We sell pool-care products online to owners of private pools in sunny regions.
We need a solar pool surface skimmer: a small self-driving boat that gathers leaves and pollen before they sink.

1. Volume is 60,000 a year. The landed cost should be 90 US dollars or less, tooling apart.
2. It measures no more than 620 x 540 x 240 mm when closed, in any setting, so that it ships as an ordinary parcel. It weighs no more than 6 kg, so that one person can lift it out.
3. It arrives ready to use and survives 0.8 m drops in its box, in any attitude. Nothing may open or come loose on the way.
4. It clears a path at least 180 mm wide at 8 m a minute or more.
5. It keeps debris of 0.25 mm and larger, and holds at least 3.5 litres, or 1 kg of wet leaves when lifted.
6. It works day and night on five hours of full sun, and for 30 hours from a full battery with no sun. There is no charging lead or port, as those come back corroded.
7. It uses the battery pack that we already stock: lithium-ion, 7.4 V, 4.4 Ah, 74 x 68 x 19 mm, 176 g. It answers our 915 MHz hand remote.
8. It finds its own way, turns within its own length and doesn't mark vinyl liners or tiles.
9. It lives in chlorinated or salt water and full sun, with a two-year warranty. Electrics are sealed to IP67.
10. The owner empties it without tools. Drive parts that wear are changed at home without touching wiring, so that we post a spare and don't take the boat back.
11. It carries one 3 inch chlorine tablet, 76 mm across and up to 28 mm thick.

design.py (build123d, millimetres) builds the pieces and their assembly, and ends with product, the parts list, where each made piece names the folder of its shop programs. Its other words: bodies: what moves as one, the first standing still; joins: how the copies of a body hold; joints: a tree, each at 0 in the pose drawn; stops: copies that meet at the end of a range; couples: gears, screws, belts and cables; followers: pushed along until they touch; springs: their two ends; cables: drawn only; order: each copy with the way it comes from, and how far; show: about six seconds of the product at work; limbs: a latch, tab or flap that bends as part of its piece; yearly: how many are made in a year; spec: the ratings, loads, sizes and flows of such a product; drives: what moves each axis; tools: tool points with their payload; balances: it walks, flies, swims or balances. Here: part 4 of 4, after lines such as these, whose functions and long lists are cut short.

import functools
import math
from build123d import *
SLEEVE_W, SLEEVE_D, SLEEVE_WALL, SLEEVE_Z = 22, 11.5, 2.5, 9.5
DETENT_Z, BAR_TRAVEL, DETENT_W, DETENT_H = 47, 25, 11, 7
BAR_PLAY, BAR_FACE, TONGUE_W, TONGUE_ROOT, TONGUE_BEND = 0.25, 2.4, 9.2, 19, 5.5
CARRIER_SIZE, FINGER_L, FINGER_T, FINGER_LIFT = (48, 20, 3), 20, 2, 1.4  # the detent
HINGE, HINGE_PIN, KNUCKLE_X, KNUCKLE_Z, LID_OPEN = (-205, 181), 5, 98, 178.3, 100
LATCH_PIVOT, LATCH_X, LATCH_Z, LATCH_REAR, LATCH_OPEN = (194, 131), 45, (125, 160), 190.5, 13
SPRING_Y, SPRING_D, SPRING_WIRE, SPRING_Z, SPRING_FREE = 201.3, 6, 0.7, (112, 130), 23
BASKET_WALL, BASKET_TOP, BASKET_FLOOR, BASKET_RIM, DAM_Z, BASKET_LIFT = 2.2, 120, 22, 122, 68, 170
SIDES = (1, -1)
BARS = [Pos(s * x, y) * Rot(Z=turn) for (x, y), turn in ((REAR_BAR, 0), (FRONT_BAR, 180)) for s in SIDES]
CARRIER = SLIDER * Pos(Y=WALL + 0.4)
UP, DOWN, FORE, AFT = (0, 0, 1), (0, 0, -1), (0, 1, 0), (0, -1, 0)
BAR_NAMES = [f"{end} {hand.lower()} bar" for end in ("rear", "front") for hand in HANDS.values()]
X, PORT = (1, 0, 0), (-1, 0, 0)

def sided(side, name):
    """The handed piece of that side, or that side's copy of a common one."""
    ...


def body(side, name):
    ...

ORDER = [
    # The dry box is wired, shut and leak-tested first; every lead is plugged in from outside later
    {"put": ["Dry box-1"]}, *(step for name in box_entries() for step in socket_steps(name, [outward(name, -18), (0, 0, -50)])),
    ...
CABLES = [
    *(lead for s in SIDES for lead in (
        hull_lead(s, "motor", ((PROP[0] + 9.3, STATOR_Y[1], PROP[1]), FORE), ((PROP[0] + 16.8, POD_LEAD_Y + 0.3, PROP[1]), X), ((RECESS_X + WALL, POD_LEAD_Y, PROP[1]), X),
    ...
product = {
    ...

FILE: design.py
    "limbs": [*({"name": f"{name} tongue", "of": f"Depth bar-{k + 1}", "box": [(-TONGUE_W / 2, -1, TONGUE_ROOT + 1), (TONGUE_W / 2, 6, DETENT_Z + 6)],
                 "at": tuple((place * Pos(0, SLEEVE_WALL + BAR_PLAY + BAR_FACE / 2, TONGUE_ROOT)).position), "axis": PORT if k < 2 else X, "range": (0, TONGUE_BEND)}
                for k, (name, place) in enumerate(zip(BAR_NAMES, BARS))),
              {"name": "switch finger", "of": "Switch carrier-1", "box": [(1 - FINGER_L, -1, CARRIER_SIZE[1] / 2 - FINGER_T - 0.5), (5, 4, CARRIER_SIZE[1])],
               "at": tuple((CARRIER * Pos(-FINGER_L, CARRIER_SIZE[2] / 2, (CARRIER_SIZE[1] - FINGER_T) / 2)).position), "axis": FORE, "range": (0, 4.4)}],
    "followers": [{"joint": "switch finger", "between": ["switch finger", "Stern cover-1"], "toward": -1}],
    "springs": [{"copy": "Latch spring-1", "from": ["frame", (0, SPRING_Y, SPRING_Z[0])], "to": ["latch", (0, SPRING_Y, SPRING_Z[1])]}],
    # At their rated torque the propellers turn at 600 rpm and push with 0.5 N each, for about 15 m a minute; the vanes' tips keep pace
    "drives": [*({"joint": body(s, "propeller"), "by": [sided(s, "Stator"), sided(s, "Rotor")], "rated": 0.005, "peak": 0.015, "speed": 3600} for s in SIDES),
               {"joint": "paddle wheel", "by": ["Gear motor-1", "Gear motor shaft-1"], "rated": 0.05, "peak": 0.15, "speed": 410}],
    "tools": [{"on": "Basket-1", "at": (0, 0, DAM_Z), "payload_kg": 1}],  # wet leaves, out of the water
    "balances": True,  # it swims, level, with the waterline at z = 87
    # Supply rails
    #   PV, 18 V 0.56 A: solar panel, through the port rear socket, to the charger on the main board, which never draws it under 14.5 V.
    #   BAT, 7.4 V, on a resettable 3 A fuse: battery pack with its own protection board and thermistor; the charger feeds it with 1 A.
    #   VM, 7.4 V 3 A: BAT through a MOSFET that the reed switch turns on. The slider at the stern is the stop: it cuts every drive.
    #   +3V3, 0.15 A: regulator on VM, for the controller, the receiver with its aerial, the echo amplifier and the lamps.
    # Loads and inputs, each with a lead and plug to its own sealed socket on the dry box, and wires from there to its header on the board
    #   Propeller motors, 0.04 A cruising at 450 rpm, limited to 1 A: a sensorless three-phase driver each. No brake and no encoder.
    #   Wheel motor, 0.04 A running, limited to 0.25 A, which gives its peak torque: a third such driver.
    #   Each driver sends its speed pulses to the controller and shuts off a locked rotor by itself; the controller reverses a jammed wheel to free it.
    #   Horn transducers: dual 40 kHz driver. Shoulder transducers: echo amplifier. Lamps: two outputs of the controller, through resistors. Reed switch: the MOSFET's gate.
    # With all three drives at their limits VM carries 2.4 A. Cruising at 10 m a minute draws about 1 W in all, of the battery's 32.6 Wh.
    "cables": CABLES,
    "order": ORDER,
    "show": [{"move": {"starboard propeller": 1440, "port propeller": 1440, "paddle wheel": 360}, "seconds": 2, "steady": True},
             {"move": {"starboard propeller": 2160, "port propeller": 720, "paddle wheel": 540, "starboard star": 120, "port star": -120}, "seconds": 1, "steady": True},
             {"move": {"latch": LATCH_OPEN}, "seconds": 0.3}, {"move": {"lid": LID_OPEN}, "seconds": 1}, {"move": {"basket": BASKET_LIFT}, "seconds": 1},
             {"move": {"basket": 0}, "seconds": 0.8}, {"move": {"lid": 0}, "seconds": 0.8}, {"move": {"latch": 0}, "seconds": 0.2}],
    "spec": {"size": [483, 569, 203], "grams": 5000, "volts": 7.4, "ip": 67, "run_hours": 30},
}
